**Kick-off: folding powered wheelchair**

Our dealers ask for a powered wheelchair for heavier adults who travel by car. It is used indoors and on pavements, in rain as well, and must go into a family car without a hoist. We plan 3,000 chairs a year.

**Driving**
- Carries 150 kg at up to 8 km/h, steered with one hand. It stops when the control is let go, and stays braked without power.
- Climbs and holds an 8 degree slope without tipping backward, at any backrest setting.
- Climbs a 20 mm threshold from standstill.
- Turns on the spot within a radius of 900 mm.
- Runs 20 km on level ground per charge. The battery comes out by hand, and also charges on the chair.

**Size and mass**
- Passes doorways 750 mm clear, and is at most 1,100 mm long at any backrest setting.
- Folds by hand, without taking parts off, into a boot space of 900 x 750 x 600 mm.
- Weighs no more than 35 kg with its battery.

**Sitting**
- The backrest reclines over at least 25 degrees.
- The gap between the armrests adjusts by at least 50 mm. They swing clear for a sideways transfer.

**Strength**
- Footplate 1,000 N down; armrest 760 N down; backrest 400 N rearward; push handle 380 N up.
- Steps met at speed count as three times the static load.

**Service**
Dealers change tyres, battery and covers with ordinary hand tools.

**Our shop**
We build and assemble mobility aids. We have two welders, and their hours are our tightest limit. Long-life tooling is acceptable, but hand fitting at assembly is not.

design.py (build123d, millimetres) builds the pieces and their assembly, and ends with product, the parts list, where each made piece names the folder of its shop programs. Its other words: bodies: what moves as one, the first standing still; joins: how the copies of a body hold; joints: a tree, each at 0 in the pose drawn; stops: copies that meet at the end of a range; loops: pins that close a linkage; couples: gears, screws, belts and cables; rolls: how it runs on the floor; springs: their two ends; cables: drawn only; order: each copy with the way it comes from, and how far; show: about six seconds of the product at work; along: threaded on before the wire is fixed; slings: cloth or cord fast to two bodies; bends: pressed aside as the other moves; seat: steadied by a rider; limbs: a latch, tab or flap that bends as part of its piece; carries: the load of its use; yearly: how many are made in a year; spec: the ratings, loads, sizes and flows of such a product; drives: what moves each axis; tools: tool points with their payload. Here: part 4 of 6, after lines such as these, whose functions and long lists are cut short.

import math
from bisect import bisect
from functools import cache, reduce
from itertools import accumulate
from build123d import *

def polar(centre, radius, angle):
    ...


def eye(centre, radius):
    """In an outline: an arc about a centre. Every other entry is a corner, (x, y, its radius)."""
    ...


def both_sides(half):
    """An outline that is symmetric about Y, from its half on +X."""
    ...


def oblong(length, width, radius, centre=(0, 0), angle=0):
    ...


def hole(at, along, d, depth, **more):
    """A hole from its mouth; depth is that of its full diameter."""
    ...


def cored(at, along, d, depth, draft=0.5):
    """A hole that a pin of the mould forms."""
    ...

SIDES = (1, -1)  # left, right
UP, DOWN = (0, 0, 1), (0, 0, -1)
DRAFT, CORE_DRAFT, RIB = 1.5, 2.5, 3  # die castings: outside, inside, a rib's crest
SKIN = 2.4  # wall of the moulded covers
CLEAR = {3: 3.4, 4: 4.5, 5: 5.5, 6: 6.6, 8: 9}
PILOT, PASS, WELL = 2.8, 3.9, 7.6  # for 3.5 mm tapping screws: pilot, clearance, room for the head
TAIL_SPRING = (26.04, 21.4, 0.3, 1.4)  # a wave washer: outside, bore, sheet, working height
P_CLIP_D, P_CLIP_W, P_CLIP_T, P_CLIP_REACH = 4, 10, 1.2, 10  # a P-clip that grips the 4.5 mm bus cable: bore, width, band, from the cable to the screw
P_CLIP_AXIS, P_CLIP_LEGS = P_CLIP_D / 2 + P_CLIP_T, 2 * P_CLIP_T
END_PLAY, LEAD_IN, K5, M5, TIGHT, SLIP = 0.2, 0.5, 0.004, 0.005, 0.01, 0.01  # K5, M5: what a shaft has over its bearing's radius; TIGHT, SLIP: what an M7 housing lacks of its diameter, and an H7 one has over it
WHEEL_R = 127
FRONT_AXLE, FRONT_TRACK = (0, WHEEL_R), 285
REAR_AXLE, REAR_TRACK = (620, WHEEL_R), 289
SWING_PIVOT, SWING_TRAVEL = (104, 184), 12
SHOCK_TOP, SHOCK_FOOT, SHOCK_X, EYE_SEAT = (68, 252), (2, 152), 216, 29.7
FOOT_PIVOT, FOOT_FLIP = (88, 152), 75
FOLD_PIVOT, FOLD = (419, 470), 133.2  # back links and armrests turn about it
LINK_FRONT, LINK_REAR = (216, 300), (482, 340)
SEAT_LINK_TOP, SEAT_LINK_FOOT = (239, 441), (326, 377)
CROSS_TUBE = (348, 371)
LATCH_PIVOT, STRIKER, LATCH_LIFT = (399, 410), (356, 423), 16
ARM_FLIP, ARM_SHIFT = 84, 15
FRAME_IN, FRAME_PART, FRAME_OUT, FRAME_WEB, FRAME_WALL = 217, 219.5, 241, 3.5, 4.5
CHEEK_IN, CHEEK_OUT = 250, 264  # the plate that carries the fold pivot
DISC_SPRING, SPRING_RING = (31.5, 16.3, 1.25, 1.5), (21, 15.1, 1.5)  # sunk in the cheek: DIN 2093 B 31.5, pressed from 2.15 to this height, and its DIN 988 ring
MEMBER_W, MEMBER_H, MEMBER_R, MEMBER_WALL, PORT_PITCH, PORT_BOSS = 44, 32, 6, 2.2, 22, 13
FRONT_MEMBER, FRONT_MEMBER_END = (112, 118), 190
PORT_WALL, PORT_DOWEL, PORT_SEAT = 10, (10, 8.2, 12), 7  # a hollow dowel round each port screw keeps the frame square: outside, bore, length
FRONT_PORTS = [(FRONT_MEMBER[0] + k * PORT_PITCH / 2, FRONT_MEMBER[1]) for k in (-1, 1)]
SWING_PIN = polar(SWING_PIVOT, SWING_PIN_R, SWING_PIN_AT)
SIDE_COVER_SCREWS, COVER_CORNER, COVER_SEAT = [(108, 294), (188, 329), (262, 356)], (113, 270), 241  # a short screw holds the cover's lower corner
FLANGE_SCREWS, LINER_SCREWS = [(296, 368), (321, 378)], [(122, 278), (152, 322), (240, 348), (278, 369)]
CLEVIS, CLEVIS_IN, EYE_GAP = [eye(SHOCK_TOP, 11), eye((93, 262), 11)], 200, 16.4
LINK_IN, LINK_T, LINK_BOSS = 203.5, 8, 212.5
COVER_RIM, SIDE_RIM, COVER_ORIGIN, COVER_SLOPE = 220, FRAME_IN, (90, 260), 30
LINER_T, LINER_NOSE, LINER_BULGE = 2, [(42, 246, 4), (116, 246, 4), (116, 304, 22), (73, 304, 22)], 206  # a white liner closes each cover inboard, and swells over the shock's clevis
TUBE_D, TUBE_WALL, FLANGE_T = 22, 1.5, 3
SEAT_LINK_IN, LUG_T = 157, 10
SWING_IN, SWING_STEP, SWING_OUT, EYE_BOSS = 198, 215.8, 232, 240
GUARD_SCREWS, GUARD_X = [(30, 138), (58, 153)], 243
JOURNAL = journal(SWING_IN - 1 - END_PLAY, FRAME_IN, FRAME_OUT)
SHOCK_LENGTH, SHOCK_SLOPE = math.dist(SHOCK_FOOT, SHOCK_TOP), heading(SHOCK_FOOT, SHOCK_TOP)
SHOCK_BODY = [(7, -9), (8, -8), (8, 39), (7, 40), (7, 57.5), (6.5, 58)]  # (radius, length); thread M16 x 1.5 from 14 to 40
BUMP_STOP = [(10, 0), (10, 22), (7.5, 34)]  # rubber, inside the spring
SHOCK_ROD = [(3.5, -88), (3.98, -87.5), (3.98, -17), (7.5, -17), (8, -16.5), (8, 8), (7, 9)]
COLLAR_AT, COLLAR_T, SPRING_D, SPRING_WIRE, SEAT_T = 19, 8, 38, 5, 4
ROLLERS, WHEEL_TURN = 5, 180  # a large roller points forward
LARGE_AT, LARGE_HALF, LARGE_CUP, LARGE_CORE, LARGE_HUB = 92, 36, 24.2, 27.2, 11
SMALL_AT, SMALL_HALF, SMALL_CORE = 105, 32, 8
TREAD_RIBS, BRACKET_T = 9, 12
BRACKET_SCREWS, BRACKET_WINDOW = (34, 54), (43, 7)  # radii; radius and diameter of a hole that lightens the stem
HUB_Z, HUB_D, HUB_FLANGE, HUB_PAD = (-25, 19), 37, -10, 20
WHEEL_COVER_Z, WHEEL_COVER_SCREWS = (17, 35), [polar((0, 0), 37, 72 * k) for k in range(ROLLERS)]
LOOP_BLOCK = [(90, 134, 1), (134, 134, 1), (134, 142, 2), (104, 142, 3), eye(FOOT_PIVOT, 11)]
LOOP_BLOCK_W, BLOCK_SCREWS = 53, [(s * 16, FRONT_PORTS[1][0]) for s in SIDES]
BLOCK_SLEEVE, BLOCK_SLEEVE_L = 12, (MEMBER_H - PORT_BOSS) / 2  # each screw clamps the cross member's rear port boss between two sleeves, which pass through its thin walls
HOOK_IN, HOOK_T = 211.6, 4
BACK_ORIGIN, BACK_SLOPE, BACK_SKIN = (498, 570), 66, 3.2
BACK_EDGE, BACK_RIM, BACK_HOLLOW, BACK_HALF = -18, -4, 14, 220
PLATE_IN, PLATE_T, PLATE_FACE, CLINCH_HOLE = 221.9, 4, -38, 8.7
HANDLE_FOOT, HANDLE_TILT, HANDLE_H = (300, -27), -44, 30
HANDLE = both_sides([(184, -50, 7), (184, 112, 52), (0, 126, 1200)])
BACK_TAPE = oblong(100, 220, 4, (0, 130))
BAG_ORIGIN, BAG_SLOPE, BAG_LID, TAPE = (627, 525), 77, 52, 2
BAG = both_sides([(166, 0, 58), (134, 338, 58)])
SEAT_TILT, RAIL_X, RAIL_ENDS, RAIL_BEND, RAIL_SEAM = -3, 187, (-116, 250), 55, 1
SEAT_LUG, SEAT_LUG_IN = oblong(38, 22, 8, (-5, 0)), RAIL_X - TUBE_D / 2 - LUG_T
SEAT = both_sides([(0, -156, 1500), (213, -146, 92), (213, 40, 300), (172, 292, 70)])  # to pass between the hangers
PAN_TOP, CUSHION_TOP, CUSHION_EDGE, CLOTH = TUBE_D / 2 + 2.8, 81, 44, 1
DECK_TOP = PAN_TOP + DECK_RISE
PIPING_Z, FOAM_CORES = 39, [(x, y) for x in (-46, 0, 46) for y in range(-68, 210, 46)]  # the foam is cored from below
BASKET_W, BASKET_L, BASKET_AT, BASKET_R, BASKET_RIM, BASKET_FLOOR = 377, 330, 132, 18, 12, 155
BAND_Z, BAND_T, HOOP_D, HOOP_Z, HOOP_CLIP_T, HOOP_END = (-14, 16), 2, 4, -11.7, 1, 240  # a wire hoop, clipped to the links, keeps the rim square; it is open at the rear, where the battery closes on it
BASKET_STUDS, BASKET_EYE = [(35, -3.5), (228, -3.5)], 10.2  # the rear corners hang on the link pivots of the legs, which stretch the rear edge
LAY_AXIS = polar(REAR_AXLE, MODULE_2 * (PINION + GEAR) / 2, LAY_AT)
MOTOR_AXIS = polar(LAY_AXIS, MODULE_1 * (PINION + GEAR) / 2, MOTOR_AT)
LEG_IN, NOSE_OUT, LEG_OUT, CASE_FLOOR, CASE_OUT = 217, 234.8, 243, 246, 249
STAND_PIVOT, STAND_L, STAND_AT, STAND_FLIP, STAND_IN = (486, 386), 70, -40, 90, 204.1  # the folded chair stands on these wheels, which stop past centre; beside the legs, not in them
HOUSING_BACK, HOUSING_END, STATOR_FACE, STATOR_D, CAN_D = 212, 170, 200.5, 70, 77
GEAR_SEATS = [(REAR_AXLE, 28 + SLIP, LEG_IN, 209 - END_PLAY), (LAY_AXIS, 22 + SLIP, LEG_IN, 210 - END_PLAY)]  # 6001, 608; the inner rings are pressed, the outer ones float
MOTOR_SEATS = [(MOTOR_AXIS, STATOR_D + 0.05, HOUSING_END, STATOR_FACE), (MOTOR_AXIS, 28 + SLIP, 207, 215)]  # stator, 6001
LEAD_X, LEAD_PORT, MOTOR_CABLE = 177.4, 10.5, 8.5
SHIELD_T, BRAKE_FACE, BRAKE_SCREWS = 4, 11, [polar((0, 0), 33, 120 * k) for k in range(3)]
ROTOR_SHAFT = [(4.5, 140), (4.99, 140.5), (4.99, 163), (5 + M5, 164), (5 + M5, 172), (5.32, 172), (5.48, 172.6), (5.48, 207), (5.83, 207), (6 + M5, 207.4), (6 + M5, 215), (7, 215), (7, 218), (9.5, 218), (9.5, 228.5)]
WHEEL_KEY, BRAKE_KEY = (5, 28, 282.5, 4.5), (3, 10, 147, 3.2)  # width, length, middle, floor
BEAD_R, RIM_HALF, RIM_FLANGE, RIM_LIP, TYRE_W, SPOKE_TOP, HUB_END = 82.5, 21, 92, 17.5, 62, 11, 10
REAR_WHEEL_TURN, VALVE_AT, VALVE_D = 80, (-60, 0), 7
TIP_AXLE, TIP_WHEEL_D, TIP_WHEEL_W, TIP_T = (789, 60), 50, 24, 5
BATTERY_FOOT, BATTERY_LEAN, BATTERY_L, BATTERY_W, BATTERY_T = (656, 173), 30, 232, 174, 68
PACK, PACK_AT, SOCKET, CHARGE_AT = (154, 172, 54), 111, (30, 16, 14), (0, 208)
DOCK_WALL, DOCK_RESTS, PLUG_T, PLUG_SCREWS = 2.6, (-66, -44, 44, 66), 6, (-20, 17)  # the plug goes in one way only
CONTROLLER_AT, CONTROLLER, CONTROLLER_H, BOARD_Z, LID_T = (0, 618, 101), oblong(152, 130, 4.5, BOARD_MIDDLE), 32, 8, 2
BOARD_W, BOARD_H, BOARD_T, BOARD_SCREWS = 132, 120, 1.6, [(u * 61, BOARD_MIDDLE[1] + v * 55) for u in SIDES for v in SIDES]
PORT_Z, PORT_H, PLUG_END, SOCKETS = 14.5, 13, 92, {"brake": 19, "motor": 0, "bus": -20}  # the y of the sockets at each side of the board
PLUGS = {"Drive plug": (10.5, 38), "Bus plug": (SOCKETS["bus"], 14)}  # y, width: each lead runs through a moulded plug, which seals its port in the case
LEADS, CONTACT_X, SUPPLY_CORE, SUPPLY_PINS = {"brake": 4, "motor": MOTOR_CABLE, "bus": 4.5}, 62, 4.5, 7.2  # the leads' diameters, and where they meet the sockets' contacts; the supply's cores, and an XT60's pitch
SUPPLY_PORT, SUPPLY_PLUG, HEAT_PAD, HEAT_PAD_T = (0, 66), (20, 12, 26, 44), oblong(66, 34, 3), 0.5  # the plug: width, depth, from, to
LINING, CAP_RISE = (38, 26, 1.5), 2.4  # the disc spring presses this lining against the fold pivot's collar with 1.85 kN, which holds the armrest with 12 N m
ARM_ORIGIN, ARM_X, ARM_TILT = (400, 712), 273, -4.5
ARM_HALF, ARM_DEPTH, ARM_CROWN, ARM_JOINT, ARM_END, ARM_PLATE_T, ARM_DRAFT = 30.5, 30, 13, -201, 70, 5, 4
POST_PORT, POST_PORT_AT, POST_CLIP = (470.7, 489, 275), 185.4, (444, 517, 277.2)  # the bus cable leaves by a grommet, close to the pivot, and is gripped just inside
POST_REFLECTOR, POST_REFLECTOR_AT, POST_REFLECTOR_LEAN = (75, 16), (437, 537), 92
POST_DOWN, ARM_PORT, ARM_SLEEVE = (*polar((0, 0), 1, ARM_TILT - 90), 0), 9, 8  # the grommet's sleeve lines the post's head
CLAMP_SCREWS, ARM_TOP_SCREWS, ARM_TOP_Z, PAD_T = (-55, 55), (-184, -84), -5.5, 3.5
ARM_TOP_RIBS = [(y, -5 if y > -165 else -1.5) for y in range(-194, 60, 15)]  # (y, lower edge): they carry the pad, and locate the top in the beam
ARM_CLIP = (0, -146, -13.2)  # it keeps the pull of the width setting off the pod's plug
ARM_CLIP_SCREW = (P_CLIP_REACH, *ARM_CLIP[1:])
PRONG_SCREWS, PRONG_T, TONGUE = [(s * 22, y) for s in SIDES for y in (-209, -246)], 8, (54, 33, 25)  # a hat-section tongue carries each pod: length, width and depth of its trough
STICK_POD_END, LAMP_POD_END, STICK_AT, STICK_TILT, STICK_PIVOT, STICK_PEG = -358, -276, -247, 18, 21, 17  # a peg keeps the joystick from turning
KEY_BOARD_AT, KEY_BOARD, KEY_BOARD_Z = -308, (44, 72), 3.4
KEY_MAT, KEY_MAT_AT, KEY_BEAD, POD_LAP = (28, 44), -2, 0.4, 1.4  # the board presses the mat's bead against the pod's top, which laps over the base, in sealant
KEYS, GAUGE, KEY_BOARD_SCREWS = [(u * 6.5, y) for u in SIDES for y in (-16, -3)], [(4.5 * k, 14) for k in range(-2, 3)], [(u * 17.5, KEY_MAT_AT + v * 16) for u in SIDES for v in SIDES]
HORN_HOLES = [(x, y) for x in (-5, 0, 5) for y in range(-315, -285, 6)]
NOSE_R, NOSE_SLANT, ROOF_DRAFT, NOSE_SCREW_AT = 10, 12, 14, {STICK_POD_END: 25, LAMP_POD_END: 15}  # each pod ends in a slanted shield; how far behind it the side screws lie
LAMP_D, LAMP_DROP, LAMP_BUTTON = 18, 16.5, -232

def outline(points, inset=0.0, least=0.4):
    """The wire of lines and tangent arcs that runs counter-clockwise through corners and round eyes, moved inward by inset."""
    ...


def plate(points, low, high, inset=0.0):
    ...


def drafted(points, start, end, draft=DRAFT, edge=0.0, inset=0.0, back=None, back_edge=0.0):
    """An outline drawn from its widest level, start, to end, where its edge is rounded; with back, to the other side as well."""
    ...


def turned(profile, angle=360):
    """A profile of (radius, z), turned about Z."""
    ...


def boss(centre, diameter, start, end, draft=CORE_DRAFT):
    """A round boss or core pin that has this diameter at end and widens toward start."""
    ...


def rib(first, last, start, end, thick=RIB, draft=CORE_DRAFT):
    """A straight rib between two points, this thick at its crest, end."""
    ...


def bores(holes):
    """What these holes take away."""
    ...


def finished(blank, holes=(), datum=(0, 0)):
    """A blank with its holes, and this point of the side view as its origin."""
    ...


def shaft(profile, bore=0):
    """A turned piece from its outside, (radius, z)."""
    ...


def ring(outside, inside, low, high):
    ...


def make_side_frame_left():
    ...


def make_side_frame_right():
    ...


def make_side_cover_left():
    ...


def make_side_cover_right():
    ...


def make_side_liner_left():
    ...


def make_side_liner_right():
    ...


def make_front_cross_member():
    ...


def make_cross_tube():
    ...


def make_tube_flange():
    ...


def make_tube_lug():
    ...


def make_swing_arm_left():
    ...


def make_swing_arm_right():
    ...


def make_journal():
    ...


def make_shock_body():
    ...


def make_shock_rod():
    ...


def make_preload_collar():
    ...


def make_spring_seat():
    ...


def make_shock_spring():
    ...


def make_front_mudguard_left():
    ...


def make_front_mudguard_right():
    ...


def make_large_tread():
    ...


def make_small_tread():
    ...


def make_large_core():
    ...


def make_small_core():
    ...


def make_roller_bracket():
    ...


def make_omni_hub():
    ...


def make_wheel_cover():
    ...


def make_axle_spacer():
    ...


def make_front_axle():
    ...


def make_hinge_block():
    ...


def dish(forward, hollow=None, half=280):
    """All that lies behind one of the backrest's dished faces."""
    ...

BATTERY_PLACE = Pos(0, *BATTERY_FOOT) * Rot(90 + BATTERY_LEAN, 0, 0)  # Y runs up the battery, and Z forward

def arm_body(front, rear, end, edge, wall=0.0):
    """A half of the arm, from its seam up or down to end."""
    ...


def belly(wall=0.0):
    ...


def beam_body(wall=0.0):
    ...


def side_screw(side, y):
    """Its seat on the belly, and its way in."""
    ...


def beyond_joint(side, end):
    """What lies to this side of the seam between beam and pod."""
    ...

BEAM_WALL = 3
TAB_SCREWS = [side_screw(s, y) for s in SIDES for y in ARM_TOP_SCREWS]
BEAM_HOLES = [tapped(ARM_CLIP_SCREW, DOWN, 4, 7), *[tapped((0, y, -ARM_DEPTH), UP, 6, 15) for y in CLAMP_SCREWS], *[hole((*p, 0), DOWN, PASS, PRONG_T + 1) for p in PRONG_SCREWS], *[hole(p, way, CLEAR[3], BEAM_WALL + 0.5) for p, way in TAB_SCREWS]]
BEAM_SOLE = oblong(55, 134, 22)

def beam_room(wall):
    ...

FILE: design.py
def cable_ways():
    return [drafted(oblong(27.2, 76, 2, (0, ARM_JOINT - 22)), 1, 3 - TONGUE[2], edge=4.5), drafted(oblong(2 * ARM_SHIFT + 21, 14, 6.5), -8, -ARM_DEPTH - 1)]


@cache
def blank_arm_beam():
    length, trough, depth = TONGUE
    with BuildPart() as beam:
        add([beam_body(), drafted(BEAM_SOLE, -8, -ARM_DEPTH, 2, 2)])
        lands = [boss((0, y), 12, -ARM_DEPTH, -17) for y in CLAMP_SCREWS] + [boss(ARM_CLIP_SCREW[:2], 8, -ARM_DEPTH + 2, ARM_CLIP[2])]
        lands += [rib((-40, ARM_JOINT + 2), (40, ARM_JOINT + 2), -ARM_DEPTH, 2, 6, DRAFT)]
        lands += [rib((s * 15, ARM_JOINT), (s * 15, ARM_JOINT + 34), -ARM_DEPTH, -2, 2.4, DRAFT) for s in SIDES]
        add(beam_room(BEAM_WALL).cut(*lands), mode=Mode.SUBTRACT)
        add(beyond_joint(-1, -ARM_DEPTH), mode=Mode.SUBTRACT)
        add([drafted(oblong(wide, length, 3, (0, ARM_JOINT + 3 - length / 2)), 0, -deep, edge=edge) for wide, deep, edge in ((53, PRONG_T, 0), (trough, depth, 7.5))])
        add(cable_ways(), mode=Mode.SUBTRACT)
    return beam.part


@cache
def make_arm_beam():
    return finished(blank_arm_beam(), BEAM_HOLES)


ARM_TOP = ARM_CROWN - 2
TAB_GAP = 0.15
ARM_TOP_HOLES = [hole(Vector(p) + Vector(way) * BEAM_WALL, way, 4, 6) for p, way in TAB_SCREWS]  # for heat-set inserts


@cache
def blank_arm_top():
    front = ARM_JOINT - 40
    with BuildPart() as top:
        add(arm_body(front, ARM_END, ARM_TOP, 6))
        add(arm_body(front, ARM_END, ARM_TOP, 6, SKIN), mode=Mode.SUBTRACT)
        add(beyond_joint(-1, ARM_TOP), mode=Mode.SUBTRACT)
        inner = ARM_HALF - BEAM_WALL - TAB_GAP
        room = arm_body(front, ARM_END, ARM_TOP, 6, 1) - arm_body(front, ARM_END, -ARM_DEPTH, 20) + beam_body(BEAM_WALL + TAB_GAP)
        add([rib((-ARM_HALF, y), (ARM_HALF, y), ARM_TOP, edge, 1.3, 0.7) & room for y, edge in ARM_TOP_RIBS])
        tab = Wire.make_polygon([(inner - 3.4, 0, ARM_TOP - 1), (inner - 3.15, 0, -9.5), (inner - 1.9, 0, -9.5), (inner - 0.6, 0, -5.5), (inner - 0.2, 0, -2.5), (inner, 0, 0), (inner + 1.5, 0, 0), (inner + 1, 0, 6), (inner - 2, 0, ARM_TOP - 1)])
        for y in ARM_TOP_SCREWS:
            add([Pos(0, y) * Rot(0, 0, turn) * (Pos(0, -7) * Solid.extrude(Face(tab), (0, 14, 0)) & rib((0, 0), (40, 0), ARM_TOP, -13, 10, 1)) for turn in (0, 180)])
    return top.part


@cache
def make_arm_top():
    return finished(blank_arm_top(), ARM_TOP_HOLES)


@cache
def make_arm_pad():
    with BuildPart() as pad:
        add(drafted(both_sides([(23.5, ARM_JOINT + 2, 6), (23.5, ARM_END - 7, 18)]), ARM_TOP, ARM_TOP + PAD_T, 10, 2.5))
    return pad.part


def pod_plan(front):
    return both_sides([(14, front, 26), (ARM_HALF, front + 4, NOSE_R), (ARM_HALF, ARM_JOINT + 40, NOSE_R)])


def pod_belly(front, wall=0.0):
    """The half-round base, which the slanted shield cuts off."""
    lean, slant = [math.tan(math.radians(a)) for a in (ARM_DRAFT, NOSE_SLANT)]
    return Solid.make_loft([Pos(0, 0, z) * outline(pod_plan(front - z * (slant - lean)), wall - z * lean) for z in (bool(wall), -ARM_DEPTH - 1)], ruled=True) & belly(wall)


def pod_roof(front, wall=0.0):
    return drafted(pod_plan(front), -bool(wall), ARM_CROWN - wall, ROOF_DRAFT, 8 - wall, wall - 0.15 * bool(wall))


def nose_screws(front):
    return [side_screw(s, front + NOSE_SCREW_AT[front]) for s in SIDES]


def pod_base_holes(front):
    return [*[cored((*p, -PRONG_T - 3), UP, PASS, 5) for p in PRONG_SCREWS], *[cored((*p, -ARM_DEPTH), UP, 2.4, 4) for p in HORN_HOLES if p[1] > front],
            *[hole(p, way, CLEAR[3], SKIN + 0.5) for p, way in nose_screws(front)]]


def pod_top_holes(front):
    return [*[cored((*p, 0), UP, PILOT, 10) for p in PRONG_SCREWS], *[hole(p + way * SKIN, way, 4, 5) for p, way in nose_screws(front)]]


def pod_lap(front, high, outer, inner):
    """A lip along the pod's seam, between these depths under its skin."""
    plan = pod_plan(front)
    return drafted(plan, 0, high, ARM_DRAFT, inset=outer) - drafted(plan, high + 1, 0, 2, inset=inner - (high + 1) * math.tan(math.radians(2))) - beyond_joint(1, ARM_CROWN)


@cache
def pod_base(front):
    with BuildPart() as base:
        add(pod_belly(front))
        lands = [drafted([eye(p, 5.2), eye((p[0] * 1.5, p[1]), 5.2)], -ARM_DEPTH, -PRONG_T, 1, inset=-0.4) for p in PRONG_SCREWS]
        add(pod_belly(front, SKIN).cut(*lands), mode=Mode.SUBTRACT)
        add(pod_lap(front, POD_LAP, 1.2, SKIN - 0.1))
        add([beyond_joint(1, -ARM_DEPTH), *[boss(p, WELL - 0.4, -ARM_DEPTH - 1, -PRONG_T - 3, 1) for p in PRONG_SCREWS]], mode=Mode.SUBTRACT)
    return base.part


def pod_top(front):
    with BuildPart() as top:
        add(pod_roof(front))
        add(pod_roof(front, SKIN), mode=Mode.SUBTRACT)
        add([beyond_joint(1, ARM_CROWN), pod_lap(front, POD_LAP + 0.2, 1.1, SKIN + 1)], mode=Mode.SUBTRACT)
        add([boss(p, 6.6, ARM_CROWN - 1.5, 0, 1) & pod_roof(front, 1) for p in PRONG_SCREWS])
        room = pod_belly(front, SKIN + TAB_GAP) + (pod_roof(front, 1) & plate(pod_plan(front), 0.5, ARM_CROWN))
        room -= pod_lap(front, POD_LAP + 0.2, 0.5, SKIN + TAB_GAP)
        add([drafted(oblong(14, 9, 1, (s * 31, front + NOSE_SCREW_AT[front])), ARM_CROWN, -9.5, 1) & room for s in SIDES])  # tabs for the side screws
    return top.part


POD_CEILING, KEY_BOARD_TOP, KEY_D, GAUGE_D = ARM_CROWN - SKIN, KEY_BOARD_Z + BOARD_T, 9, 2.4
STICK_TOP_HOLES = [*pod_top_holes(STICK_POD_END), cored((0, STICK_AT, ARM_CROWN), DOWN, 26.4, 4), cored((0, STICK_AT + STICK_PEG, ARM_CROWN), DOWN, 3.15, 4),
                   *[cored((x, KEY_BOARD_AT + y, KEY_BOARD_TOP), UP, 1.9, 6) for x, y in KEY_BOARD_SCREWS],
                   *[cored((x, KEY_BOARD_AT + y, ARM_CROWN), DOWN, d + 0.5, 4) for d, places in ((KEY_D, KEYS), (GAUGE_D, GAUGE)) for x, y in places]]
LAMP_TOP_HOLES = [*pod_top_holes(LAMP_POD_END), cored((0, LAMP_BUTTON, ARM_CROWN), DOWN, 16.3, 4)]
LAMP_SEAT = Pos(0, LAMP_POD_END) * Rot(90 + NOSE_SLANT, 0, 0) * Pos(0, -LAMP_DROP)  # on the shield; Z points out of it
LAMP_BASE_HOLES = [*pod_base_holes(LAMP_POD_END), hole(LAMP_SEAT.position, -Plane(LAMP_SEAT).z_dir, LAMP_D, SKIN + 1)]


def blank_stick_pod_top():
    return pod_top(STICK_POD_END).fuse(*[boss((x, KEY_BOARD_AT + y), 5, ARM_CROWN - 1, KEY_BOARD_TOP, 1) for x, y in KEY_BOARD_SCREWS])


def make_stick_pod_base():
    return finished(pod_base(STICK_POD_END), pod_base_holes(STICK_POD_END))


def make_stick_pod_top():
    return finished(blank_stick_pod_top(), STICK_TOP_HOLES)


def make_lamp_pod_base():
    return finished(pod_base(LAMP_POD_END), LAMP_BASE_HOLES)


def make_lamp_pod_top():
    return finished(pod_top(LAMP_POD_END), LAMP_TOP_HOLES)


def make_keypad():
    """A silicone mat that stands on the key board, with four keys and five windows for the charge gauge."""
    mat = oblong(*KEY_MAT, 3, (0, KEY_MAT_AT))
    with BuildPart() as keypad:
        add(drafted(mat, KEY_BOARD_TOP, POD_CEILING, 3))
        add(drafted(mat, POD_CEILING - 0.1, POD_CEILING + KEY_BEAD, 20, inset=0.4) - drafted(mat, POD_CEILING + 1, POD_CEILING - 1, 20, inset=1))
        add(drafted(mat, KEY_BOARD_TOP - 1, POD_CEILING - 1.2, 3, inset=1.3), mode=Mode.SUBTRACT)
        add([boss(p, KEY_D - 0.4, POD_CEILING - 0.5, ARM_CROWN + 1.5) for p in KEYS] + [boss(p, GAUGE_D - 0.2, POD_CEILING - 0.5, ARM_CROWN) for p in GAUGE])
        add([boss(p, 3, POD_CEILING - 1, KEY_BOARD_TOP + 2.6) for p in KEYS])
    return keypad.part


# ---------------------------------------------------------------- bought parts
SOCKET_KEY = {3: 2.5, 4: 3, 5: 4, 6: 5, 8: 6, 10: 7.5}
CAP_HEAD, BUTTON_HEAD = {4: 7, 5: 8.5, 6: 10, 8: 13}, {3: 5.7, 4: 7.6, 5: 9.5, 6: 10.5, 8: 14, 10: 17.5}
NUTS = {"ISO4032 M5": (5, 8, 4.7, 0), "ISO4032 M6": (6, 10, 5.2, 0), "ISO7040 M6": (6, 10, 5.2, 7.2), "ISO7040 M10": (10, 16, 8.4, 11.4)}  # thread, flats, height, collar
WASHERS = {"ISO7089 M6": (12, 6.4, 0, 1.6), "ISO7089 M8": (16, 8.4, 0, 1.6), "ISO7089 M10": (20, 10.5, 0, 2), "ISO7093 M6": (18, 6.4, 0, 1.6)}
INSERTS = {"CLINCH M6": ([(CLINCH_HOLE / 2, -0.9), (CLINCH_HOLE / 2, 0), (5.5, 0), (5.5, 4)], 6), "INSERT M3x3": ([(2, -3), (2, 0)], 3)}
SHOULDERS = {8: (6, 11, 4.58, 2.6, 13, 5.5, 4), 10: (8, 13, 6.25, 2.8, 16, 7, 5)}  # thread and its length, neck and its length, head and its height, key
BEARINGS = {608: (8, 22, 7), 6000: (10, 26, 8), 6001: (12, 28, 8), 6003: (17, 35, 10)}

# Machine screws that have no locking nut are set with medium thread locker. The gears run in grease; gear cases, end shields and the controller's lid are closed with liquid gasket.
STANDARD = {
    "Front port screw": "ISO4762 M8x35", "Rear port screw": "ISO4762 M8x35", "Flange screw": "ISO7380 M6x16", "Side cover screw": "TAPPING 3.5x13", "Cover corner screw": "TAPPING 3.5x9.5", "Liner screw": "ISO10642 M3x6", "Leg cover screw": "TAPPING 3.5x13",
    "Swing pivot": "ISO7380 M10x16", "Swing washer": "ISO7089 M10", "Leg pivot": "ISO7380 M10x16", "Leg washer": "ISO7089 M10", "Swing pin": "ISO8734 8x40", "Front mudguard screw": "ISO7380 M4x10",
    "Front axle bolt": "ISO7380 M8x16", "Front axle washer": "ISO7089 M8", "Axle keeper screw": "ISO7380 M6x12", "Axle keeper": "ISO7093 M6", "Seat pivot screw": "ISO7380 M8x12", "Seat pivot washer": "ISO7089 M8", "Hold-out pin": "ISO8734 3x16",
    "Bracket screw": "ISO4762 M6x20", "Wheel cover screw": "ISO7380 M4x10", "Large roller pin": "ISO8734 8x40", "Small roller pin": "ISO8734 6x80", "Footplate screw": "ISO7380 M6x12",
    "Footplate pin": "ISO2338 10x100", "Block screw": "ISO10642 M6x50", "Block washer": "ISO7089 M6", "Block nut": "ISO7040 M6", "Striker": "ISO2338 8x50", "Tie rod screw": "ISO10642 M6x25", "Recline stop": "ISO8734 6x24",
    "Backrest screw": "ISO7380 M6x14", "Backrest nut": "CLINCH M6", "Backrest washer": "ISO7089 M6", "Handle screw": "ISO7380 M5x16", "Handle nut": "ISO4032 M5", "Seat pan screw": "TAPPING 4.8x13", "Basket screw": "ISO7380 M4x25", "Basket washer": "ISO7089 M10",
    "Rear mudguard screw": "ISO7380 M4x12", "Case screw": "ISO4762 M6x20", "Anti-tip screw": "ISO4762 M6x25", "Case dowel": "ISO8734 4x16", "Anti-tip nut": "ISO4032 M6",
    "Stand stop": "ISO8734 6x24", "Stand washer": "ISO7089 M8", "Stand nut": "ISO4032 M6", "Shield screw": "ISO4762 M4x12", "Brake screw": "ISO4762 M4x45", "Rim screw": "ISO4762 M5x12", "Axle nut": "ISO7040 M10", "Hub cap screw": "ISO7380 M3x8",
    "Battery screw": "TAPPING 3.5x16", "Plug screw": "ISO7380 M3x6", "Dock screw": "TAPPING 4.2x9.5", "Rear cover screw": "TAPPING 4.2x9.5", "Pan screw": "TAPPING 4.2x9.5", "Seam screw": "TAPPING 3.5x13",
    "Controller screw": "ISO7380 M4x10", "Lid screw": "ISO7380 M4x10", "Board screw": "ISO7380 M3x6", "Armrest stop": "ISO8734 12x50", "Post cover screw": "ISO7380 M4x10",
    "Arm plate screw": "ISO10642 M6x14", "Clamp screw": "ISO4762 M6x16", "Clamp washer": "ISO7089 M6", "Arm top screw": "ISO7380 M3x8", "Arm top insert": "INSERT M3x3", "Stick pod screw": "TAPPING 3.5x19",
    "Lamp pod screw": "TAPPING 3.5x19", "Pod nose screw": "ISO7380 M3x8", "Pod insert": "INSERT M3x3", "Key board screw": "TAPPING 2.2x6.5",
    "Leg clip screw": "ISO7380 M4x8", "Post clip screw": "ISO7380 M4x8", "Arm clip screw": "ISO7380 M4x8"}
PIVOTS = {"Front link pivot": (10, 25), "Rear link pivot": (10, 45), "Stand pivot": (8, 10), "Stand axle": (8, 25),
          "Lower seat link pivot": (8, 10), "Upper seat link pivot": (8, 10), "Anti-tip axle": (8, 25), "Upper eye bolt": (8, 30), "Lower eye bolt": (8, 30)}  # shoulder screws
LOW_HEADS = {"Front link pivot": 4, "Rear link pivot": 4}  # the seat's rails pass them as the chair folds
STEEL_BUSHES = {"Swing bush": (15, 9, 23), "Leg bush": (15, 9, 23), "Recline bush": (15, 9, 23), "Hanger bush": (12, 7, 20), "Cheek bush": (15, 12, 23), "Post bush": (15, 9, 23),
                "Fold link bush": (10, 9, 18), "Seat link bush": (8, 9.5, 15)}  # bore, length, flange
ROLLER_BUSHES = {"Large roller bush": (8, 7.5, 15), "Small roller bush": (6, 8, 12)}  # rustproof, on stainless pins; a turn on the spot asks 15 MPa and 1.2 MPa m/s of them, and they bear 140 and 1.8
BUSHES = STEEL_BUSHES | ROLLER_BUSHES
SLEEVES = {"Eye bush": (8, 12), "Rod bush": (8, 25)}  # bore, length
RACES = {"Hub bearing": 6001, "Wheel bearing": 6003, "Output bearing": 6001, "Outer lay bearing": 608, "Inner lay bearing": 608, "Pinion bearing": 6001, "Tail bearing": 6000}
GROMMETS = {"Leg grommet": (10, 5), "Post grommet": (ARM_PORT, 4.6), "Arm grommet": (ARM_PORT, 4.6)}  # hole, bore; they are slit, and go on after the plug has passed


def hexagon(flats, low, high):
    return Solid.extrude(Face(Wire.make_polygon([(*polar((0, 0), flats / math.sqrt(3), 60 * k), low) for k in range(6)])), (0, 0, high - low))


@cache
def fastener(name):
    kind, size = name.split()
    if name in WASHERS:
        return finished(ring(*WASHERS[name]))
    if name in INSERTS:
        return finished(shaft(*INSERTS[name]))
    if name in NUTS:
        d, flats, high, collar = NUTS[name]
        nut = hexagon(flats, 0, high) + ring(0.9 * flats, 0, 0, max(collar, high))
        return finished(nut - ring(d, 0, -1, 20))
    d, length = [float(v) for v in size.lstrip("M").split("x")]
    r, shank = d / 2, [(0.4 * d, -length), (d / 2, 0.1 * d - length), (d / 2, 0)]
    if kind in ("ISO2338", "ISO8734"):
        return finished(shaft([(0.4 * d, 0), (r, 0.1 * d), (r, length - 0.1 * d), (0.4 * d, length)]))
    if kind == "TAPPING":
        cross = [Solid.make_box(u * d, v * d, d, Plane((-u * d / 2, -v * d / 2, 0.4 * d))) for u, v in ((0.9, 0.2), (0.2, 0.9))]
        return finished(shaft([(0.1 * d, -length), (r, 0.8 * d - length), (r, 0), (0.945 * d, 0), (0.945 * d, 0.48 * d), (0.62 * d, 0.83 * d)]).cut(*cross))
    if kind == "ISO4762":
        head, top, key = [(CAP_HEAD[d] / 2, 0), (CAP_HEAD[d] / 2, 0.9 * d), (CAP_HEAD[d] / 2 - 0.1 * d, d)], d, SOCKET_KEY[d]
    elif kind == "ISO7380":
        head, top, key = [(BUTTON_HEAD[d] / 2 * u, d * v) for u, v in ((1, 0), (1, 0.08), (0.9, 0.23), (0.7, 0.42), (0.42, 0.55))], 0.55 * d, 0.8 * SOCKET_KEY[d]
    else:
        shank, head, top, key = shank[:2], [(r, -0.62 * d), (1.12 * d, 0)], 0, 0.8 * SOCKET_KEY[d]
    return finished(shaft(shank + head) - hexagon(key, top - 0.4 * d, top + 1))


def standard(name):
    return fastener(STANDARD[name])


@cache
def pivot(name):
    d, length = PIVOTS[name]
    thread, reach, neck, groove, head, high, key = SHOULDERS[d]
    seat, high = length, LOW_HEADS.get(name, high)
    profile = [(0.4 * thread, -reach), (thread / 2, 0.6 - reach), (thread / 2, -groove), (neck / 2, -groove), (neck / 2, 0), (d / 2 - 0.01, 0), (d / 2 - 0.01, seat), (head / 2, seat), (head / 2, seat + high - 0.6), (head / 2 - 0.6, seat + high)]
    return finished(shaft(profile) - hexagon(key, seat + high / 2, seat + high + 1))


@cache
def bush(name):
    bore, length, flange = BUSHES[name]
    return finished(shaft([(bore / 2 + 0.7, 1 - length), (bore / 2 + 1, 1.5 - length), (bore / 2 + 1, 0), (flange / 2, 0), (flange / 2, 1)], bore + 0.04))


@cache
def sleeve(name):
    bore, length = SLEEVES[name]
    return finished(shaft([(bore / 2 + 0.7, -length), (bore / 2 + 1, 0.5 - length), (bore / 2 + 1, 0)], bore + 0.04))


@cache
def make_tail_spring_washer():
    outside, bore, sheet, high = TAIL_SPRING
    wave = lambda d: Edge.make_spline([(*polar((0, 0), d / 2, a), (high - sheet) / 2 * (1 + math.cos(math.radians(3 * a)))) for a in range(0, 360, 10)], periodic=True)
    with BuildPart() as washer:
        extrude(Face.make_surface_from_curves(wave(bore), wave(outside)), amount=sheet, dir=UP)
    return washer.part


@cache
def make_fold_spring_washer():
    outside, bore, sheet, high = DISC_SPRING
    return finished(turned([(outside / 2, 0), (outside / 2, sheet), (bore / 2, high), (bore / 2, high - sheet)]))


@cache
def make_spring_ring():
    return finished(ring(*SPRING_RING[:2], 0, SPRING_RING[2]))


@cache
def make_armrest_lining():
    return finished(ring(*LINING[:2], 0, LINING[2]))


@cache
def make_p_clip():
    """The cable runs along Y, and the screw stands at +X."""
    with BuildPart() as clip:
        with BuildSketch(Plane.XZ):
            Rectangle(P_CLIP_REACH + 5, P_CLIP_LEGS, align=(Align.MIN, Align.MIN))
            with Locations((0, P_CLIP_AXIS)):
                Circle(P_CLIP_AXIS)
                Circle(P_CLIP_D / 2, mode=Mode.SUBTRACT)
        extrude(amount=P_CLIP_W / 2, both=True)
        add(bores([hole((P_CLIP_REACH, 0, 0), UP, 4.4, P_CLIP_LEGS + 1)]), mode=Mode.SUBTRACT)
    return clip.part


@cache
def make_port_dowel():
    outside, bore, length = PORT_DOWEL
    return finished(shaft([(outside / 2 - 0.3, -length / 2), (outside / 2, 0.5 - length / 2), (outside / 2, length / 2 - 0.5), (outside / 2 - 0.3, length / 2)], bore))


@cache
def make_bump_stop():
    return finished(shaft(BUMP_STOP, 7.7))


@cache
def race(name, outer):
    bore, outside, width = BEARINGS[RACES[name]]
    split = bore + 0.32 * (outside - bore)
    rim = [(outside / 2 - 0.3, 0), (outside / 2, 0.3), (outside / 2, width - 0.3), (outside / 2 - 0.3, width)]
    seat = [(bore / 2 + 0.3, width), (bore / 2, width - 0.3), (bore / 2, 0.3), (bore / 2 + 0.3, 0)]
    return finished(shaft(rim, split + 0.5) if outer else turned([(split / 2, 0), (split / 2, width), *seat]))


@cache
def grommet(name, panel, sleeve=0):
    size, bore = GROMMETS[name]
    lip = size / 2 + 1.1
    tail = [(lip - 0.7, -panel - sleeve - 1.5), (lip, -panel - sleeve)] if sleeve else [(lip - 0.7, -panel - 1.5)]
    return finished(shaft([*tail, (lip, -panel), (size / 2, -panel), (size / 2, 0), (lip, 0), (lip - 0.7, 1.5)], bore))


def parallel_key(key):
    width, length = key[:2]
    return finished(plate([eye((s * (length - width) / 2, 0), width / 2) for s in (-1, 1)], 0, width))


@cache
def make_shaft_seal():
    return finished(turned([(14.5, 0), (15, 0.7), (15, 7), (13.2, 7), (13.2, 2), (10.6, 2), (11, 5.6), (10.1, 6.6), (8.5, 5), (9.9, 2), (10, 0)]))


STACK, STATOR_BORE, COIL_H, COIL_IN, COIL_OUT, SLOTS, POLES = 18, 51, 5, 53.6, 66, 18, 20


@cache
def make_stator_stack():
    with BuildPart() as stack:
        add(ring(STATOR_D, STATOR_BORE, 0, STACK))
        with Locations((0, 0, STACK / 2)), PolarLocations(STATOR_BORE / 2, SLOTS):
            Box(2.4, 1.2, STACK, mode=Mode.SUBTRACT)
    return stack.part


@cache
def make_stator_windings():
    with BuildPart() as windings:
        add([ring(COIL_OUT, COIL_IN, z, z + COIL_H) for z in (-COIL_H, STACK)])
        with Locations((0, 0, -COIL_H), (0, 0, STACK + COIL_H)), PolarLocations((COIL_IN + COIL_OUT) / 4, SLOTS):
            Box(9, 1, 7, mode=Mode.SUBTRACT)
    return windings.part


@cache
def make_hall_board():
    top = STACK + COIL_H
    with BuildPart() as board:
        add(Rot(0, 0, -60) * turned([(25.9, top), (31.9, top), (31.9, top + 1.2), (25.9, top + 1.2)], 120))
        with Locations((0, 0, STACK + 3)), PolarLocations(26.15, 3, -12, 36):
            Box(1, 2.8, 5.6)
    return board.part


@cache
def make_magnet_ring():
    with BuildPart() as magnets:
        add(ring(STATOR_BORE - 1.2, 40, -2, STACK + 2))
        with Locations((0, 0, STACK / 2)), PolarLocations(STATOR_BORE / 2 - 0.6, POLES):
            Box(5.4, 0.5, STACK + 4, mode=Mode.SUBTRACT)
    return magnets.part


BRAKE_D, BRAKE_L, BRAKE_FLANGE, BRAKE_DISC, BRAKE_COIL = 76, 37, 5, 10.5, 14.65
BRAKE_BORE = 19


@cache
def make_brake_body():
    with BuildPart() as brake:
        add([ring(BRAKE_D, BRAKE_BORE, 0, BRAKE_FLANGE), shaft([(BRAKE_D / 2, BRAKE_COIL), (BRAKE_D / 2, BRAKE_L - 0.8), (BRAKE_D / 2 - 0.8, BRAKE_L)], BRAKE_BORE)])
        add([Pos(*p) * ring(7, 0, 1, BRAKE_COIL + 1) for p in BRAKE_SCREWS])
        add([Pos(*p) * ring(4.3, 0, -1, BRAKE_L + 1) for p in BRAKE_SCREWS], mode=Mode.SUBTRACT)
    return brake.part


@cache
def make_brake_armature():
    return finished(ring(BRAKE_D - 1, BRAKE_BORE, BRAKE_DISC, BRAKE_COIL - 0.15).cut(*[Pos(*p) * ring(7.4, 0, 0, BRAKE_L) for p in BRAKE_SCREWS]))


@cache
def make_brake_disc():
    disc = shaft([(28.5, BRAKE_FLANGE), (28.5, BRAKE_DISC), (9, BRAKE_DISC), (9, BRAKE_FLANGE + 14)], 10)
    return finished(disc - Solid.make_box(6.4, BRAKE_KEY[0], BRAKE_L, Plane((0, -BRAKE_KEY[0] / 2, 0))))


@cache
def make_brake_lever():
    blade = plate([eye((0, 0), 16), (26, -5, 10), eye((84, 0), 5), (26, 5, 10)], BRAKE_L, BRAKE_L + 2.5)
    return finished(blade + ring(BRAKE_BORE - 0.1, 0, BRAKE_L - 4, BRAKE_L))


@cache
def make_brake_band():
    """It is stretched over the brake's open gap."""
    return finished(ring(BRAKE_D + 3, BRAKE_D - 0.3, 1, BRAKE_COIL + 5))


@cache
def make_lead_grommet():
    """It is moulded onto the lead, and its barb hooks inside the can."""
    neck = LEAD_PORT / 2
    return finished(shaft([(neck - 0.3, -5.2), (neck + 0.7, -4.2), (neck, -4.2), (neck, 0.3), (neck + 1.5, 0.3), (neck + 1.5, 2), (neck - 0.3, 5)], MOTOR_CABLE))


@cache
def make_tyre():
    half, bead = TYRE_W / 2, [(BEAD_R - 0.6, 0), (BEAD_R, RIM_LIP), (RIM_FLANGE, RIM_LIP + 1), (RIM_FLANGE + 1.5, RIM_HALF + 2.5)]
    with BuildPart() as tyre:
        with BuildSketch(Plane.XZ):
            with BuildLine():
                for s in SIDES:
                    Polyline(*[(r, s * z) for r, z in bead])
                    ThreePointArc((RIM_FLANGE + 1.5, s * (RIM_HALF + 2.5)), (106, s * half), (122, s * 22))
                ThreePointArc((122, 22), (WHEEL_R, 0), (122, -22))
            make_face()
        revolve(axis=Axis.Z)
        add([Rot(0, 0, 10 * k + 2.5 * s) * Pos(WHEEL_R + 1, 0, s * 16) * Rot(0, -s * 17, 0) * Rot(32, 0, 0) * Solid.make_box(10, 4, 28, Plane((-5.5, -2, -14))) for k in range(36) for s in SIDES], mode=Mode.SUBTRACT)
        add(Plane((*VALVE_AT, 0), z_dir=(-1, 0, 0)) * ring(VALVE_D, 0, 0, BEAD_R + VALVE_AT[0] + 2))  # the tube's bent valve
        add(Pos(*VALVE_AT) * shaft([(4.2, -4.2), (4.2, 5), (3, 6), (3, 12), (4.5, 12), (4.2, 22)]))
    return tyre.part


@cache
def make_anti_tip_wheel():
    with BuildPart() as wheel:
        Cylinder(TIP_WHEEL_D / 2, TIP_WHEEL_W)
        fillet(wheel.edges().filter_by(GeomType.CIRCLE), 7)
        add([ring(8.1, 0, -20, 20), ring(32, 15, 7, 20), ring(32, 15, -20, -7)], mode=Mode.SUBTRACT)
    return wheel.part


@cache
def plug(name, side=1):
    """Its Y is up on both sides, as the sockets' keys ask; so the drive leads are handed."""
    middle, wide = PLUGS[name]
    ways = [hole((side * (y - middle), 0, PLUG_END), DOWN, LEADS[lead], PLUG_END - CONTACT_X) for lead, y in SOCKETS.items() if abs(y - middle) < wide / 2]
    return finished(plate(oblong(wide, PORT_H, 3), BOARD_W / 2 + 0.3, PLUG_END, -0.2), ways)


def make_supply_plug():
    low, high = SUPPLY_PLUG[2:]
    return finished(plate(oblong(*SUPPLY_PLUG[:2], 3), low, high, -0.2), [hole((s * SUPPLY_PINS / 2, 0, high), DOWN, SUPPLY_CORE, high - low + 1) for s in SIDES])


def make_thermal_pad():
    return finished(plate(HEAT_PAD, -HEAT_PAD_T, 0))


@cache
def make_friction_washer():
    return finished(ring(20, 10.2, 0, 2))


@cache
def make_stand_rubber():
    return finished(ring(16, 8.2, 0, 4))


def make_charge_socket():
    return finished(shaft([(4, -10), (4, -6.5), (6, -6.5), (6, -2), (7.5, -2), (7.5, 0), (6, 0), (6, 9.5)]) - ring(9.6, 0, 1.5, 10))


def make_charge_socket_nut():
    return finished(hexagon(14, 2, 4) - ring(12, 0, 0, 5))


def make_charge_cap():
    return finished(ring(15, 0, 4.2, 11) - ring(11.7, 0, 4, 9.6))


def make_cell_pack():
    return finished(plate(oblong(*PACK[:2], 8), -PACK[2] / 2, PACK[2] / 2))


BLADES = (-10, -5, 0, 9)  # minus, data, thermistor, plus: the battery seats one way only


def make_battery_socket():
    wide, deep, high = SOCKET
    with BuildPart() as socket:
        for y, length, less in ((-0.75, 1.5, 0), (deep / 2, deep, 3.8), ((deep + SKIN + 0.2) / 2, deep - SKIN - 0.2, 0)):
            with Locations((0, y)):
                Box(wide - less, length, high - less)
        with Locations(*[(x, 4) for x in BLADES]):
            Box(1.3, 12, 6.5, mode=Mode.SUBTRACT)
    return socket.part


def make_dock_plug():
    with BuildPart() as plug:
        add(plate(oblong(50, 16, 3), -PLUG_T, -1.5))
        with Locations(*[(x, 0, 3) for x in BLADES]):
            Box(1.2, 6.3, 10)
        add([Pos(x) * ring(3, 0, -PLUG_T, 0) for x in PLUG_SCREWS], mode=Mode.SUBTRACT)
    return plug.part


def make_joystick():
    boot = [(13, -8), (13, ARM_CROWN), (21, ARM_CROWN), (21, 16), (19, 19), (16, 20), (16.5, 23), (13, 25), (13, 28), (9, 30.5)]
    return finished(shaft(boot).cut(Pos(0, 0, STICK_PIVOT) * Solid.make_sphere(7.05), turned([(0, STICK_PIVOT), (4, STICK_PIVOT), (8.2, 32), (0, 32)])) + Pos(0, STICK_PEG) * ring(3, 0, POD_CEILING + 0.2, ARM_CROWN))


def make_joystick_lever():
    stem = [(3, STICK_PIVOT), (3, 36), (7, 37), (7, 39), (9, 40), (9, 41.5), (6.5, 43), (10.5, 69), (9.8, 71.2), (7, 72)]
    return finished(shaft(stem) + Pos(0, 0, STICK_PIVOT) * Solid.make_sphere(7))


def make_joystick_nut():
    return finished(ring(31, 26, POD_CEILING - 4, POD_CEILING))


def make_lamp():
    return finished(shaft([(LAMP_D / 2 + u, z) for u, z in ((-0.6, -16), (-0.4, -6), (0.4, -2.5), (-0.02, -2.5), (-0.02, 0), (0.8, 0), (0.8, 0.5), (-1, 1.2))]))


def make_lamp_button():
    return finished(shaft([(8, -6), (8, ARM_CROWN), (10.5, ARM_CROWN), (10, ARM_CROWN + 1.5), (7, ARM_CROWN + 1.5), (6.6, ARM_CROWN + 2.2)]))


def make_button_nut():
    return finished(hexagon(19, POD_CEILING - 3, POD_CEILING) - ring(16, 0, 0, ARM_CROWN))


@cache
def make_seat_tape():
    return finished(plate(oblong(50, 300, 2), DECK_TOP, DECK_TOP + TAPE))


def shell_tape(front):
    return finished((plate(BACK_TAPE, -140, 0) & dish(front)) - dish(front - TAPE))


def make_bag_tape():
    return shell_tape(BACK_EDGE)


def make_back_tape():
    return shell_tape(BACK_EDGE + BACK_SKIN + TAPE)


def seen_from_behind(points, near, far):
    return Rot(90, 0, 0) * plate(points, -far, -near)


@cache
def make_arm_reflector():
    skin = [beam_body(wall) for wall in (-1, 0)]
    return finished((skin[0] & seen_from_behind(oblong(44, 18, 5, (0, -10)), ARM_END - 20, ARM_END + 2)) - skin[1])


@cache
def make_post_reflector():
    length, width = POST_REFLECTOR
    return finished(plate([eye((s * (length - width) / 2, 0), width / 2) for s in SIDES], 0, 1))


def make_handle_reflector():
    return finished((drafted(HANDLE, 0, HANDLE_H, 3, inset=-1) & seen_from_behind(oblong(256, 14, 6.5, (0, 12)), 108, 130)) - drafted(HANDLE, 0, HANDLE_H, 3))


def make_seat_piping():
    return finished(drafted(SEAT, PIPING_Z, PIPING_Z + 3, 8, 1, (PIPING_Z - PAN_TOP) * math.tan(math.radians(8)) - 1.5) - drafted(SEAT, PAN_TOP, CUSHION_TOP, 8))


def make_seat_grip():
    """A slit sleeve on the front tube, by which the folded chair is lifted."""
    return finished(Plane.YZ * ring(TUBE_D + 5, TUBE_D, -120, 120) - plate(oblong(300, 40, 1), 6, 20))


def make_zip():
    band = lambda grow: drafted(BAG, 0, 8, 3, inset=-grow) + plate(BAG, -8, 0, -grow)
    slider = Pos(141.5, 262) * Rot(0, 0, 5.4) * (plate(oblong(12, 14, 2), -4.5, 4.5) + plate(oblong(2, 38, 0.8, (5, -14)), -3.5, 3.5))
    return finished(band(1.2) + slider - band(0))


AXLE_WASHER_T, WASHER_T = 3, WASHERS["ISO7089 M6"][3]


@cache
def make_axle_washer():
    return finished(ring(25, 10.5, 0, AXLE_WASHER_T))


@cache
def make_wheel_collar():
    return finished(ring(22, 15, -AXLE_WASHER_T, 0))


@cache
def make_block_sleeve():
    return finished(ring(BLOCK_SLEEVE, 6.2, 0, BLOCK_SLEEVE_L))


@cache
def make_hoop_clip():
    """Its foot lies on the cloth, under the screw's head; X points into the basket."""
    r, drop = HOOP_D / 2, HOOP_Z - BASKET_STUDS[0][1]
    with BuildPart() as clip:
        with BuildSketch(Plane.XZ):
            with Locations((r, drop)):
                Circle(r + HOOP_CLIP_T)
                Circle(r, mode=Mode.SUBTRACT)
                Rectangle(2 * r, 4 * r, align=(Align.MAX, Align.CENTER), mode=Mode.SUBTRACT)
            Polygon((0, drop + r), (r, drop + r), (r, drop + r + HOOP_CLIP_T), (HOOP_CLIP_T, drop + r + HOOP_CLIP_T), (HOOP_CLIP_T, 6), (0, 6), align=None)
        extrude(amount=6, both=True)
        add(bores([hole((0, 0, 0), (1, 0, 0), CLEAR[4], 2)]), mode=Mode.SUBTRACT)
    return clip.part


@cache
def make_basket_spacer():
    return finished(ring(8, 4.3, 0, LINK_IN - BASKET_W / 2))


@cache
def make_pivot_spacer():
    return finished(ring(16, BASKET_EYE, 0, LINK_IN - BASKET_W / 2))


# ---------------------------------------------------------------- places
SIDE_VIEW = Plane.YZ.location
OVER = Rot(180, 0, 0)


def at(point, x=0, side=1, turn=0, inward=False):
    """A point of the side view, x from the middle on this side; Z points outward, or inward."""
    return SIDE_VIEW * Pos(*point, side * x) * Rot(0, 0, turn) * Rot(180 * ((side < 0) != inward), 0, 0)


def lying(point, x, thick, side, turn=0):
    """A plate that lies the same way on both sides, with its inner face at x."""
    return at(point, x if side > 0 else -x - thick, turn=turn)


def shock(side, along=0):
    return Plane((side * SHOCK_X, *polar(SHOCK_FOOT, along, SHOCK_SLOPE)), x_dir=(1, 0, 0), z_dir=(0, *polar((0, 0), 1, SHOCK_SLOPE))).location


def omni(side, turn=0):
    return at(FRONT_AXLE, FRONT_TRACK, side, WHEEL_TURN) * Rot(0, 0, turn)


def wheel(side):
    return at(REAR_AXLE, REAR_TRACK, side, REAR_WHEEL_TURN)


def shield(side):
    return at(MOTOR_AXIS, HOUSING_END, side, inward=True)


def stator(side):
    return at(MOTOR_AXIS, STATOR_FACE, side, -90, inward=True)


def arm(side):
    return Pos(side * ARM_X, *ARM_ORIGIN) * Rot(ARM_TILT, 0, 0)


def keyed(key):
    return Plane((key[3], 0, key[2]), x_dir=UP, z_dir=(1, 0, 0)).location


def socket(side, name):
    return CONTROLLER_PLACE * at((PLUGS[name][0], PORT_Z)) * Rot(0, 90 - 90 * side, 0)


def post_port(side):
    return Plane((side * POST_PORT[2], *POST_PORT[:2]), z_dir=(0, *polar((0, 0), -1, POST_PORT_AT))).location


STEP = 360 / ROLLERS
LARGE_ROLLERS = [omni(s, STEP * k) * Pos(LARGE_AT, 0) * Rot(-90, 0, 0) for s in SIDES for k in range(ROLLERS)]
SMALL_ROLLERS = [omni(s, STEP * (k + 0.5)) * Pos(SMALL_AT, 0) * Rot(-90, 0, 0) for s in SIDES for k in range(ROLLERS)]
BRACKETS = [omni(s, STEP * (k + 0.5) - 90) for s in SIDES for k in range(ROLLERS)]
ENDS = (Location(), OVER)
SEAT_PLACE = Pos(0, *SEAT_LINK_TOP) * Rot(SEAT_TILT, 0, 0)
CONTROLLER_PLACE = Pos(CONTROLLER_AT)
KEY_PLACE = arm(-1) * Pos(0, KEY_BOARD_AT)
NOSE_SCREWS = [arm(s) * Plane(p, z_dir=-way).location for s, front in zip(SIDES, (LAMP_POD_END, STICK_POD_END)) for p, way in nose_screws(front)]
LAMP_PLACE = arm(1) * LAMP_SEAT
BATTERY_BACK = BATTERY_PLACE * Rot(0, 180, 0)
CHARGE_PLACE = BATTERY_BACK * Pos(*CHARGE_AT, BATTERY_T / 2 - SKIN)
RACE_PLACES = {"Hub bearing": [omni(s) * Pos(0, 0, z) for s in SIDES for z in (HUB_Z[0], HUB_Z[1] - 8)],
               **{name: [at(axis, x, s) for s in SIDES] for name, axis, x in (("Wheel bearing", REAR_AXLE, CASE_FLOOR), ("Output bearing", REAR_AXLE, GEAR_SEATS[0][3] + END_PLAY), ("Outer lay bearing", LAY_AXIS, CASE_FLOOR),
                                                                               ("Inner lay bearing", LAY_AXIS, GEAR_SEATS[1][3] + END_PLAY), ("Pinion bearing", MOTOR_AXIS, MOTOR_SEATS[1][2]), ("Tail bearing", MOTOR_AXIS, ROTOR_SHAFT[3][1]))}}
LINK_PIVOTS, SEAT_LINK_PIVOTS = (LINK_FRONT, LINK_REAR), (SEAT_LINK_FOOT, SEAT_LINK_TOP)
TIP_X, STAND_X = [face - 0.5 - TIP_WHEEL_W / 2 for face in (HOUSING_BACK - TIP_T, STAND_IN)]

if __name__ == "__main__":
    assembly = Compound(children=[
        SIDE_VIEW * make_side_frame_left(),  # Side frame left-1
        SIDE_VIEW * make_side_frame_right(),  # Side frame right-1
        at(COVER_ORIGIN) * make_side_cover_left(),  # Side cover left-1
        at(COVER_ORIGIN) * make_side_cover_right(),  # Side cover right-1
        *[at(p, COVER_SEAT - 3, s, inward=True) * standard("Side cover screw") for s in SIDES for p in SIDE_COVER_SCREWS],  # Side cover screw
        *[at(COVER_CORNER, COVER_SEAT - 3, s, inward=True) * standard("Cover corner screw") for s in SIDES],  # Cover corner screw
        at(COVER_ORIGIN) * make_side_liner_left(),  # Side liner left-1
        at(COVER_ORIGIN) * make_side_liner_right(),  # Side liner right-1
        *[at(p, SIDE_RIM - LINER_T, s, inward=True) * standard("Liner screw") for s in SIDES for p in LINER_SCREWS],  # Liner screw
        at(FRONT_MEMBER) * make_front_cross_member(),  # Front cross member-1
        *[at(p, FRONT_MEMBER_END, s) * make_port_dowel() for s in SIDES for p in FRONT_PORTS],  # Front port dowel
        *[at(p, FRONT_MEMBER_END + PORT_WALL, s) * standard("Front port screw") for s in SIDES for p in FRONT_PORTS],  # Front port screw
        at(CROSS_TUBE) * make_cross_tube(),  # Cross tube-1
        *[lying(CROSS_TUBE, FRAME_IN - FLANGE_T, FLANGE_T, s) * make_tube_flange() for s in SIDES],  # Tube flange
        *[lying(CROSS_TUBE, SEAT_LUG_IN, LUG_T, s) * make_tube_lug() for s in SIDES],  # Tube lug
        *[at(p, FRAME_IN - FLANGE_T, s, inward=True) * standard("Flange screw") for s in SIDES for p in FLANGE_SCREWS],  # Flange screw
        *[at(STRIKER, HOOK_IN - 1.5, s) * standard("Striker") for s in SIDES],  # Striker
        *[at(FOLD_PIVOT, CHEEK_IN, s, inward=True) * bush("Cheek bush") for s in SIDES],  # Cheek bush
        at(SWING_PIVOT) * make_swing_arm_left(),  # Swing arm left-1
        at(SWING_PIVOT) * make_swing_arm_right(),  # Swing arm right-1
        *[at(SWING_PIVOT, 0, s) * make_journal() for s in SIDES],  # Journal
        *[at(SWING_PIVOT, JOURNAL[0][1], s, inward=True) * standard("Swing washer") for s in SIDES],  # Swing washer
        *[at(SWING_PIVOT, JOURNAL[0][1] - WASHERS["ISO7089 M10"][3], s, inward=True) * standard("Swing pivot") for s in SIDES],  # Swing pivot
        *[at(SWING_PIVOT, x, s, inward=x == SWING_IN) * bush("Swing bush") for s in SIDES for x in (SWING_IN, SWING_STEP)],  # Swing bush
        *[at(SWING_PIN, SWING_IN + 2, s) * standard("Swing pin") for s in SIDES],  # Swing pin
        *[shock(s) * make_shock_body() for s in SIDES],  # Shock body

        *[shock(s, SHOCK_LENGTH) * make_shock_rod() for s in SIDES],  # Shock rod
        *[at(p, SHOCK_X + SLEEVES["Eye bush"][1] / 2, s) * sleeve("Eye bush") for s in SIDES for p in (SHOCK_FOOT, SHOCK_TOP)],  # Eye bush
        *[shock(s, SHOCK_BODY[-1][1]) * sleeve("Rod bush") for s in SIDES],  # Rod bush
        *[shock(s, SHOCK_LENGTH + SHOCK_ROD[2][1] - SEAT_T) * OVER * make_bump_stop() for s in SIDES],  # Bump stop
        *[shock(s, COLLAR_AT) * make_preload_collar() for s in SIDES],  # Preload collar
        *[shock(s, COLLAR_AT + COLLAR_T) * make_shock_spring() for s in SIDES],  # Shock spring
        *[shock(s, SHOCK_LENGTH + SHOCK_ROD[2][1]) * OVER * make_spring_seat() for s in SIDES],  # Spring seat
        *[at(SHOCK_TOP, CLEVIS_IN + EYE_SEAT, s, inward=True) * pivot("Upper eye bolt") for s in SIDES],  # Upper eye bolt
        *[at(SHOCK_FOOT, SWING_IN + EYE_SEAT, s, inward=True) * pivot("Lower eye bolt") for s in SIDES],  # Lower eye bolt
        at(FRONT_AXLE) * make_front_mudguard_left(),  # Front mudguard left-1
        at(FRONT_AXLE) * make_front_mudguard_right(),  # Front mudguard right-1
        *[at(p, GUARD_X + SKIN, s) * standard("Front mudguard screw") for s in SIDES for p in GUARD_SCREWS],  # Front mudguard screw
        *[omni(s) * make_omni_hub() for s in SIDES],  # Omni hub
        *[place * race("Hub bearing", False) for place in RACE_PLACES["Hub bearing"]],  # Hub bearing inner ring
        *[place * race("Hub bearing", True) for place in RACE_PLACES["Hub bearing"]],  # Hub bearing outer ring
        *[at(FRONT_AXLE, 0, s) * make_front_axle() for s in SIDES],  # Front axle
        *[at(FRONT_AXLE, SWING_IN, s, inward=True) * standard("Axle keeper") for s in SIDES],  # Axle keeper
        *[at(FRONT_AXLE, SWING_IN - WASHER_T, s, inward=True) * standard("Axle keeper screw") for s in SIDES],  # Axle keeper screw
        *[omni(s) * Pos(0, 0, HUB_Z[0] + 8) * make_axle_spacer() for s in SIDES],  # Axle spacer
        *[omni(s) * Pos(0, 0, HUB_Z[1]) * standard("Front axle washer") for s in SIDES],  # Front axle washer
        *[omni(s) * Pos(0, 0, HUB_Z[1] + WASHER_T) * standard("Front axle bolt") for s in SIDES],  # Front axle bolt
        *[place * make_roller_bracket() for place in BRACKETS],  # Roller bracket
        *[place * Pos(0, r, BRACKET_T / 2) * standard("Bracket screw") for place in BRACKETS for r in BRACKET_SCREWS],  # Bracket screw
        *[place * make_large_core() for place in LARGE_ROLLERS],  # Large core
        *[place * make_large_tread() for place in LARGE_ROLLERS],  # Large tread
        *[place * end * Pos(0, 0, LARGE_HUB) * bush("Large roller bush") for place in LARGE_ROLLERS for end in ENDS],  # Large roller bush
        *[place * Pos(0, 0, -20) * standard("Large roller pin") for place in LARGE_ROLLERS],  # Large roller pin
        *[place * make_small_core() for place in SMALL_ROLLERS],  # Small core
        *[place * make_small_tread() for place in SMALL_ROLLERS],  # Small tread
        *[place * end * Pos(0, 0, SMALL_HALF) * bush("Small roller bush") for place in SMALL_ROLLERS for end in ENDS],  # Small roller bush
        *[place * Pos(0, 0, -40) * standard("Small roller pin") for place in SMALL_ROLLERS],  # Small roller pin
        *[omni(s) * make_wheel_cover() for s in SIDES],  # Wheel cover
        *[omni(s) * Pos(*p, HUB_PAD + SKIN) * standard("Wheel cover screw") for s in SIDES for p in WHEEL_COVER_SCREWS],  # Wheel cover screw
        at(FOOT_PIVOT) * make_hinge_block(),  # Hinge block-1
        *[Pos(*p, LOOP_BLOCK[2][1]) * standard("Block screw") for p in BLOCK_SCREWS],  # Block screw
        *[Pos(*p, FRONT_MEMBER[1] + z) * make_block_sleeve() for z in (PORT_BOSS / 2, -MEMBER_H / 2) for p in BLOCK_SCREWS],  # Block sleeve
        *[Pos(*p, FRONT_MEMBER[1] - MEMBER_H / 2) * OVER * standard("Block washer") for p in BLOCK_SCREWS],  # Block washer
        *[Pos(*p, FRONT_MEMBER[1] - MEMBER_H / 2 - WASHER_T) * OVER * standard("Block nut") for p in BLOCK_SCREWS],  # Block nut
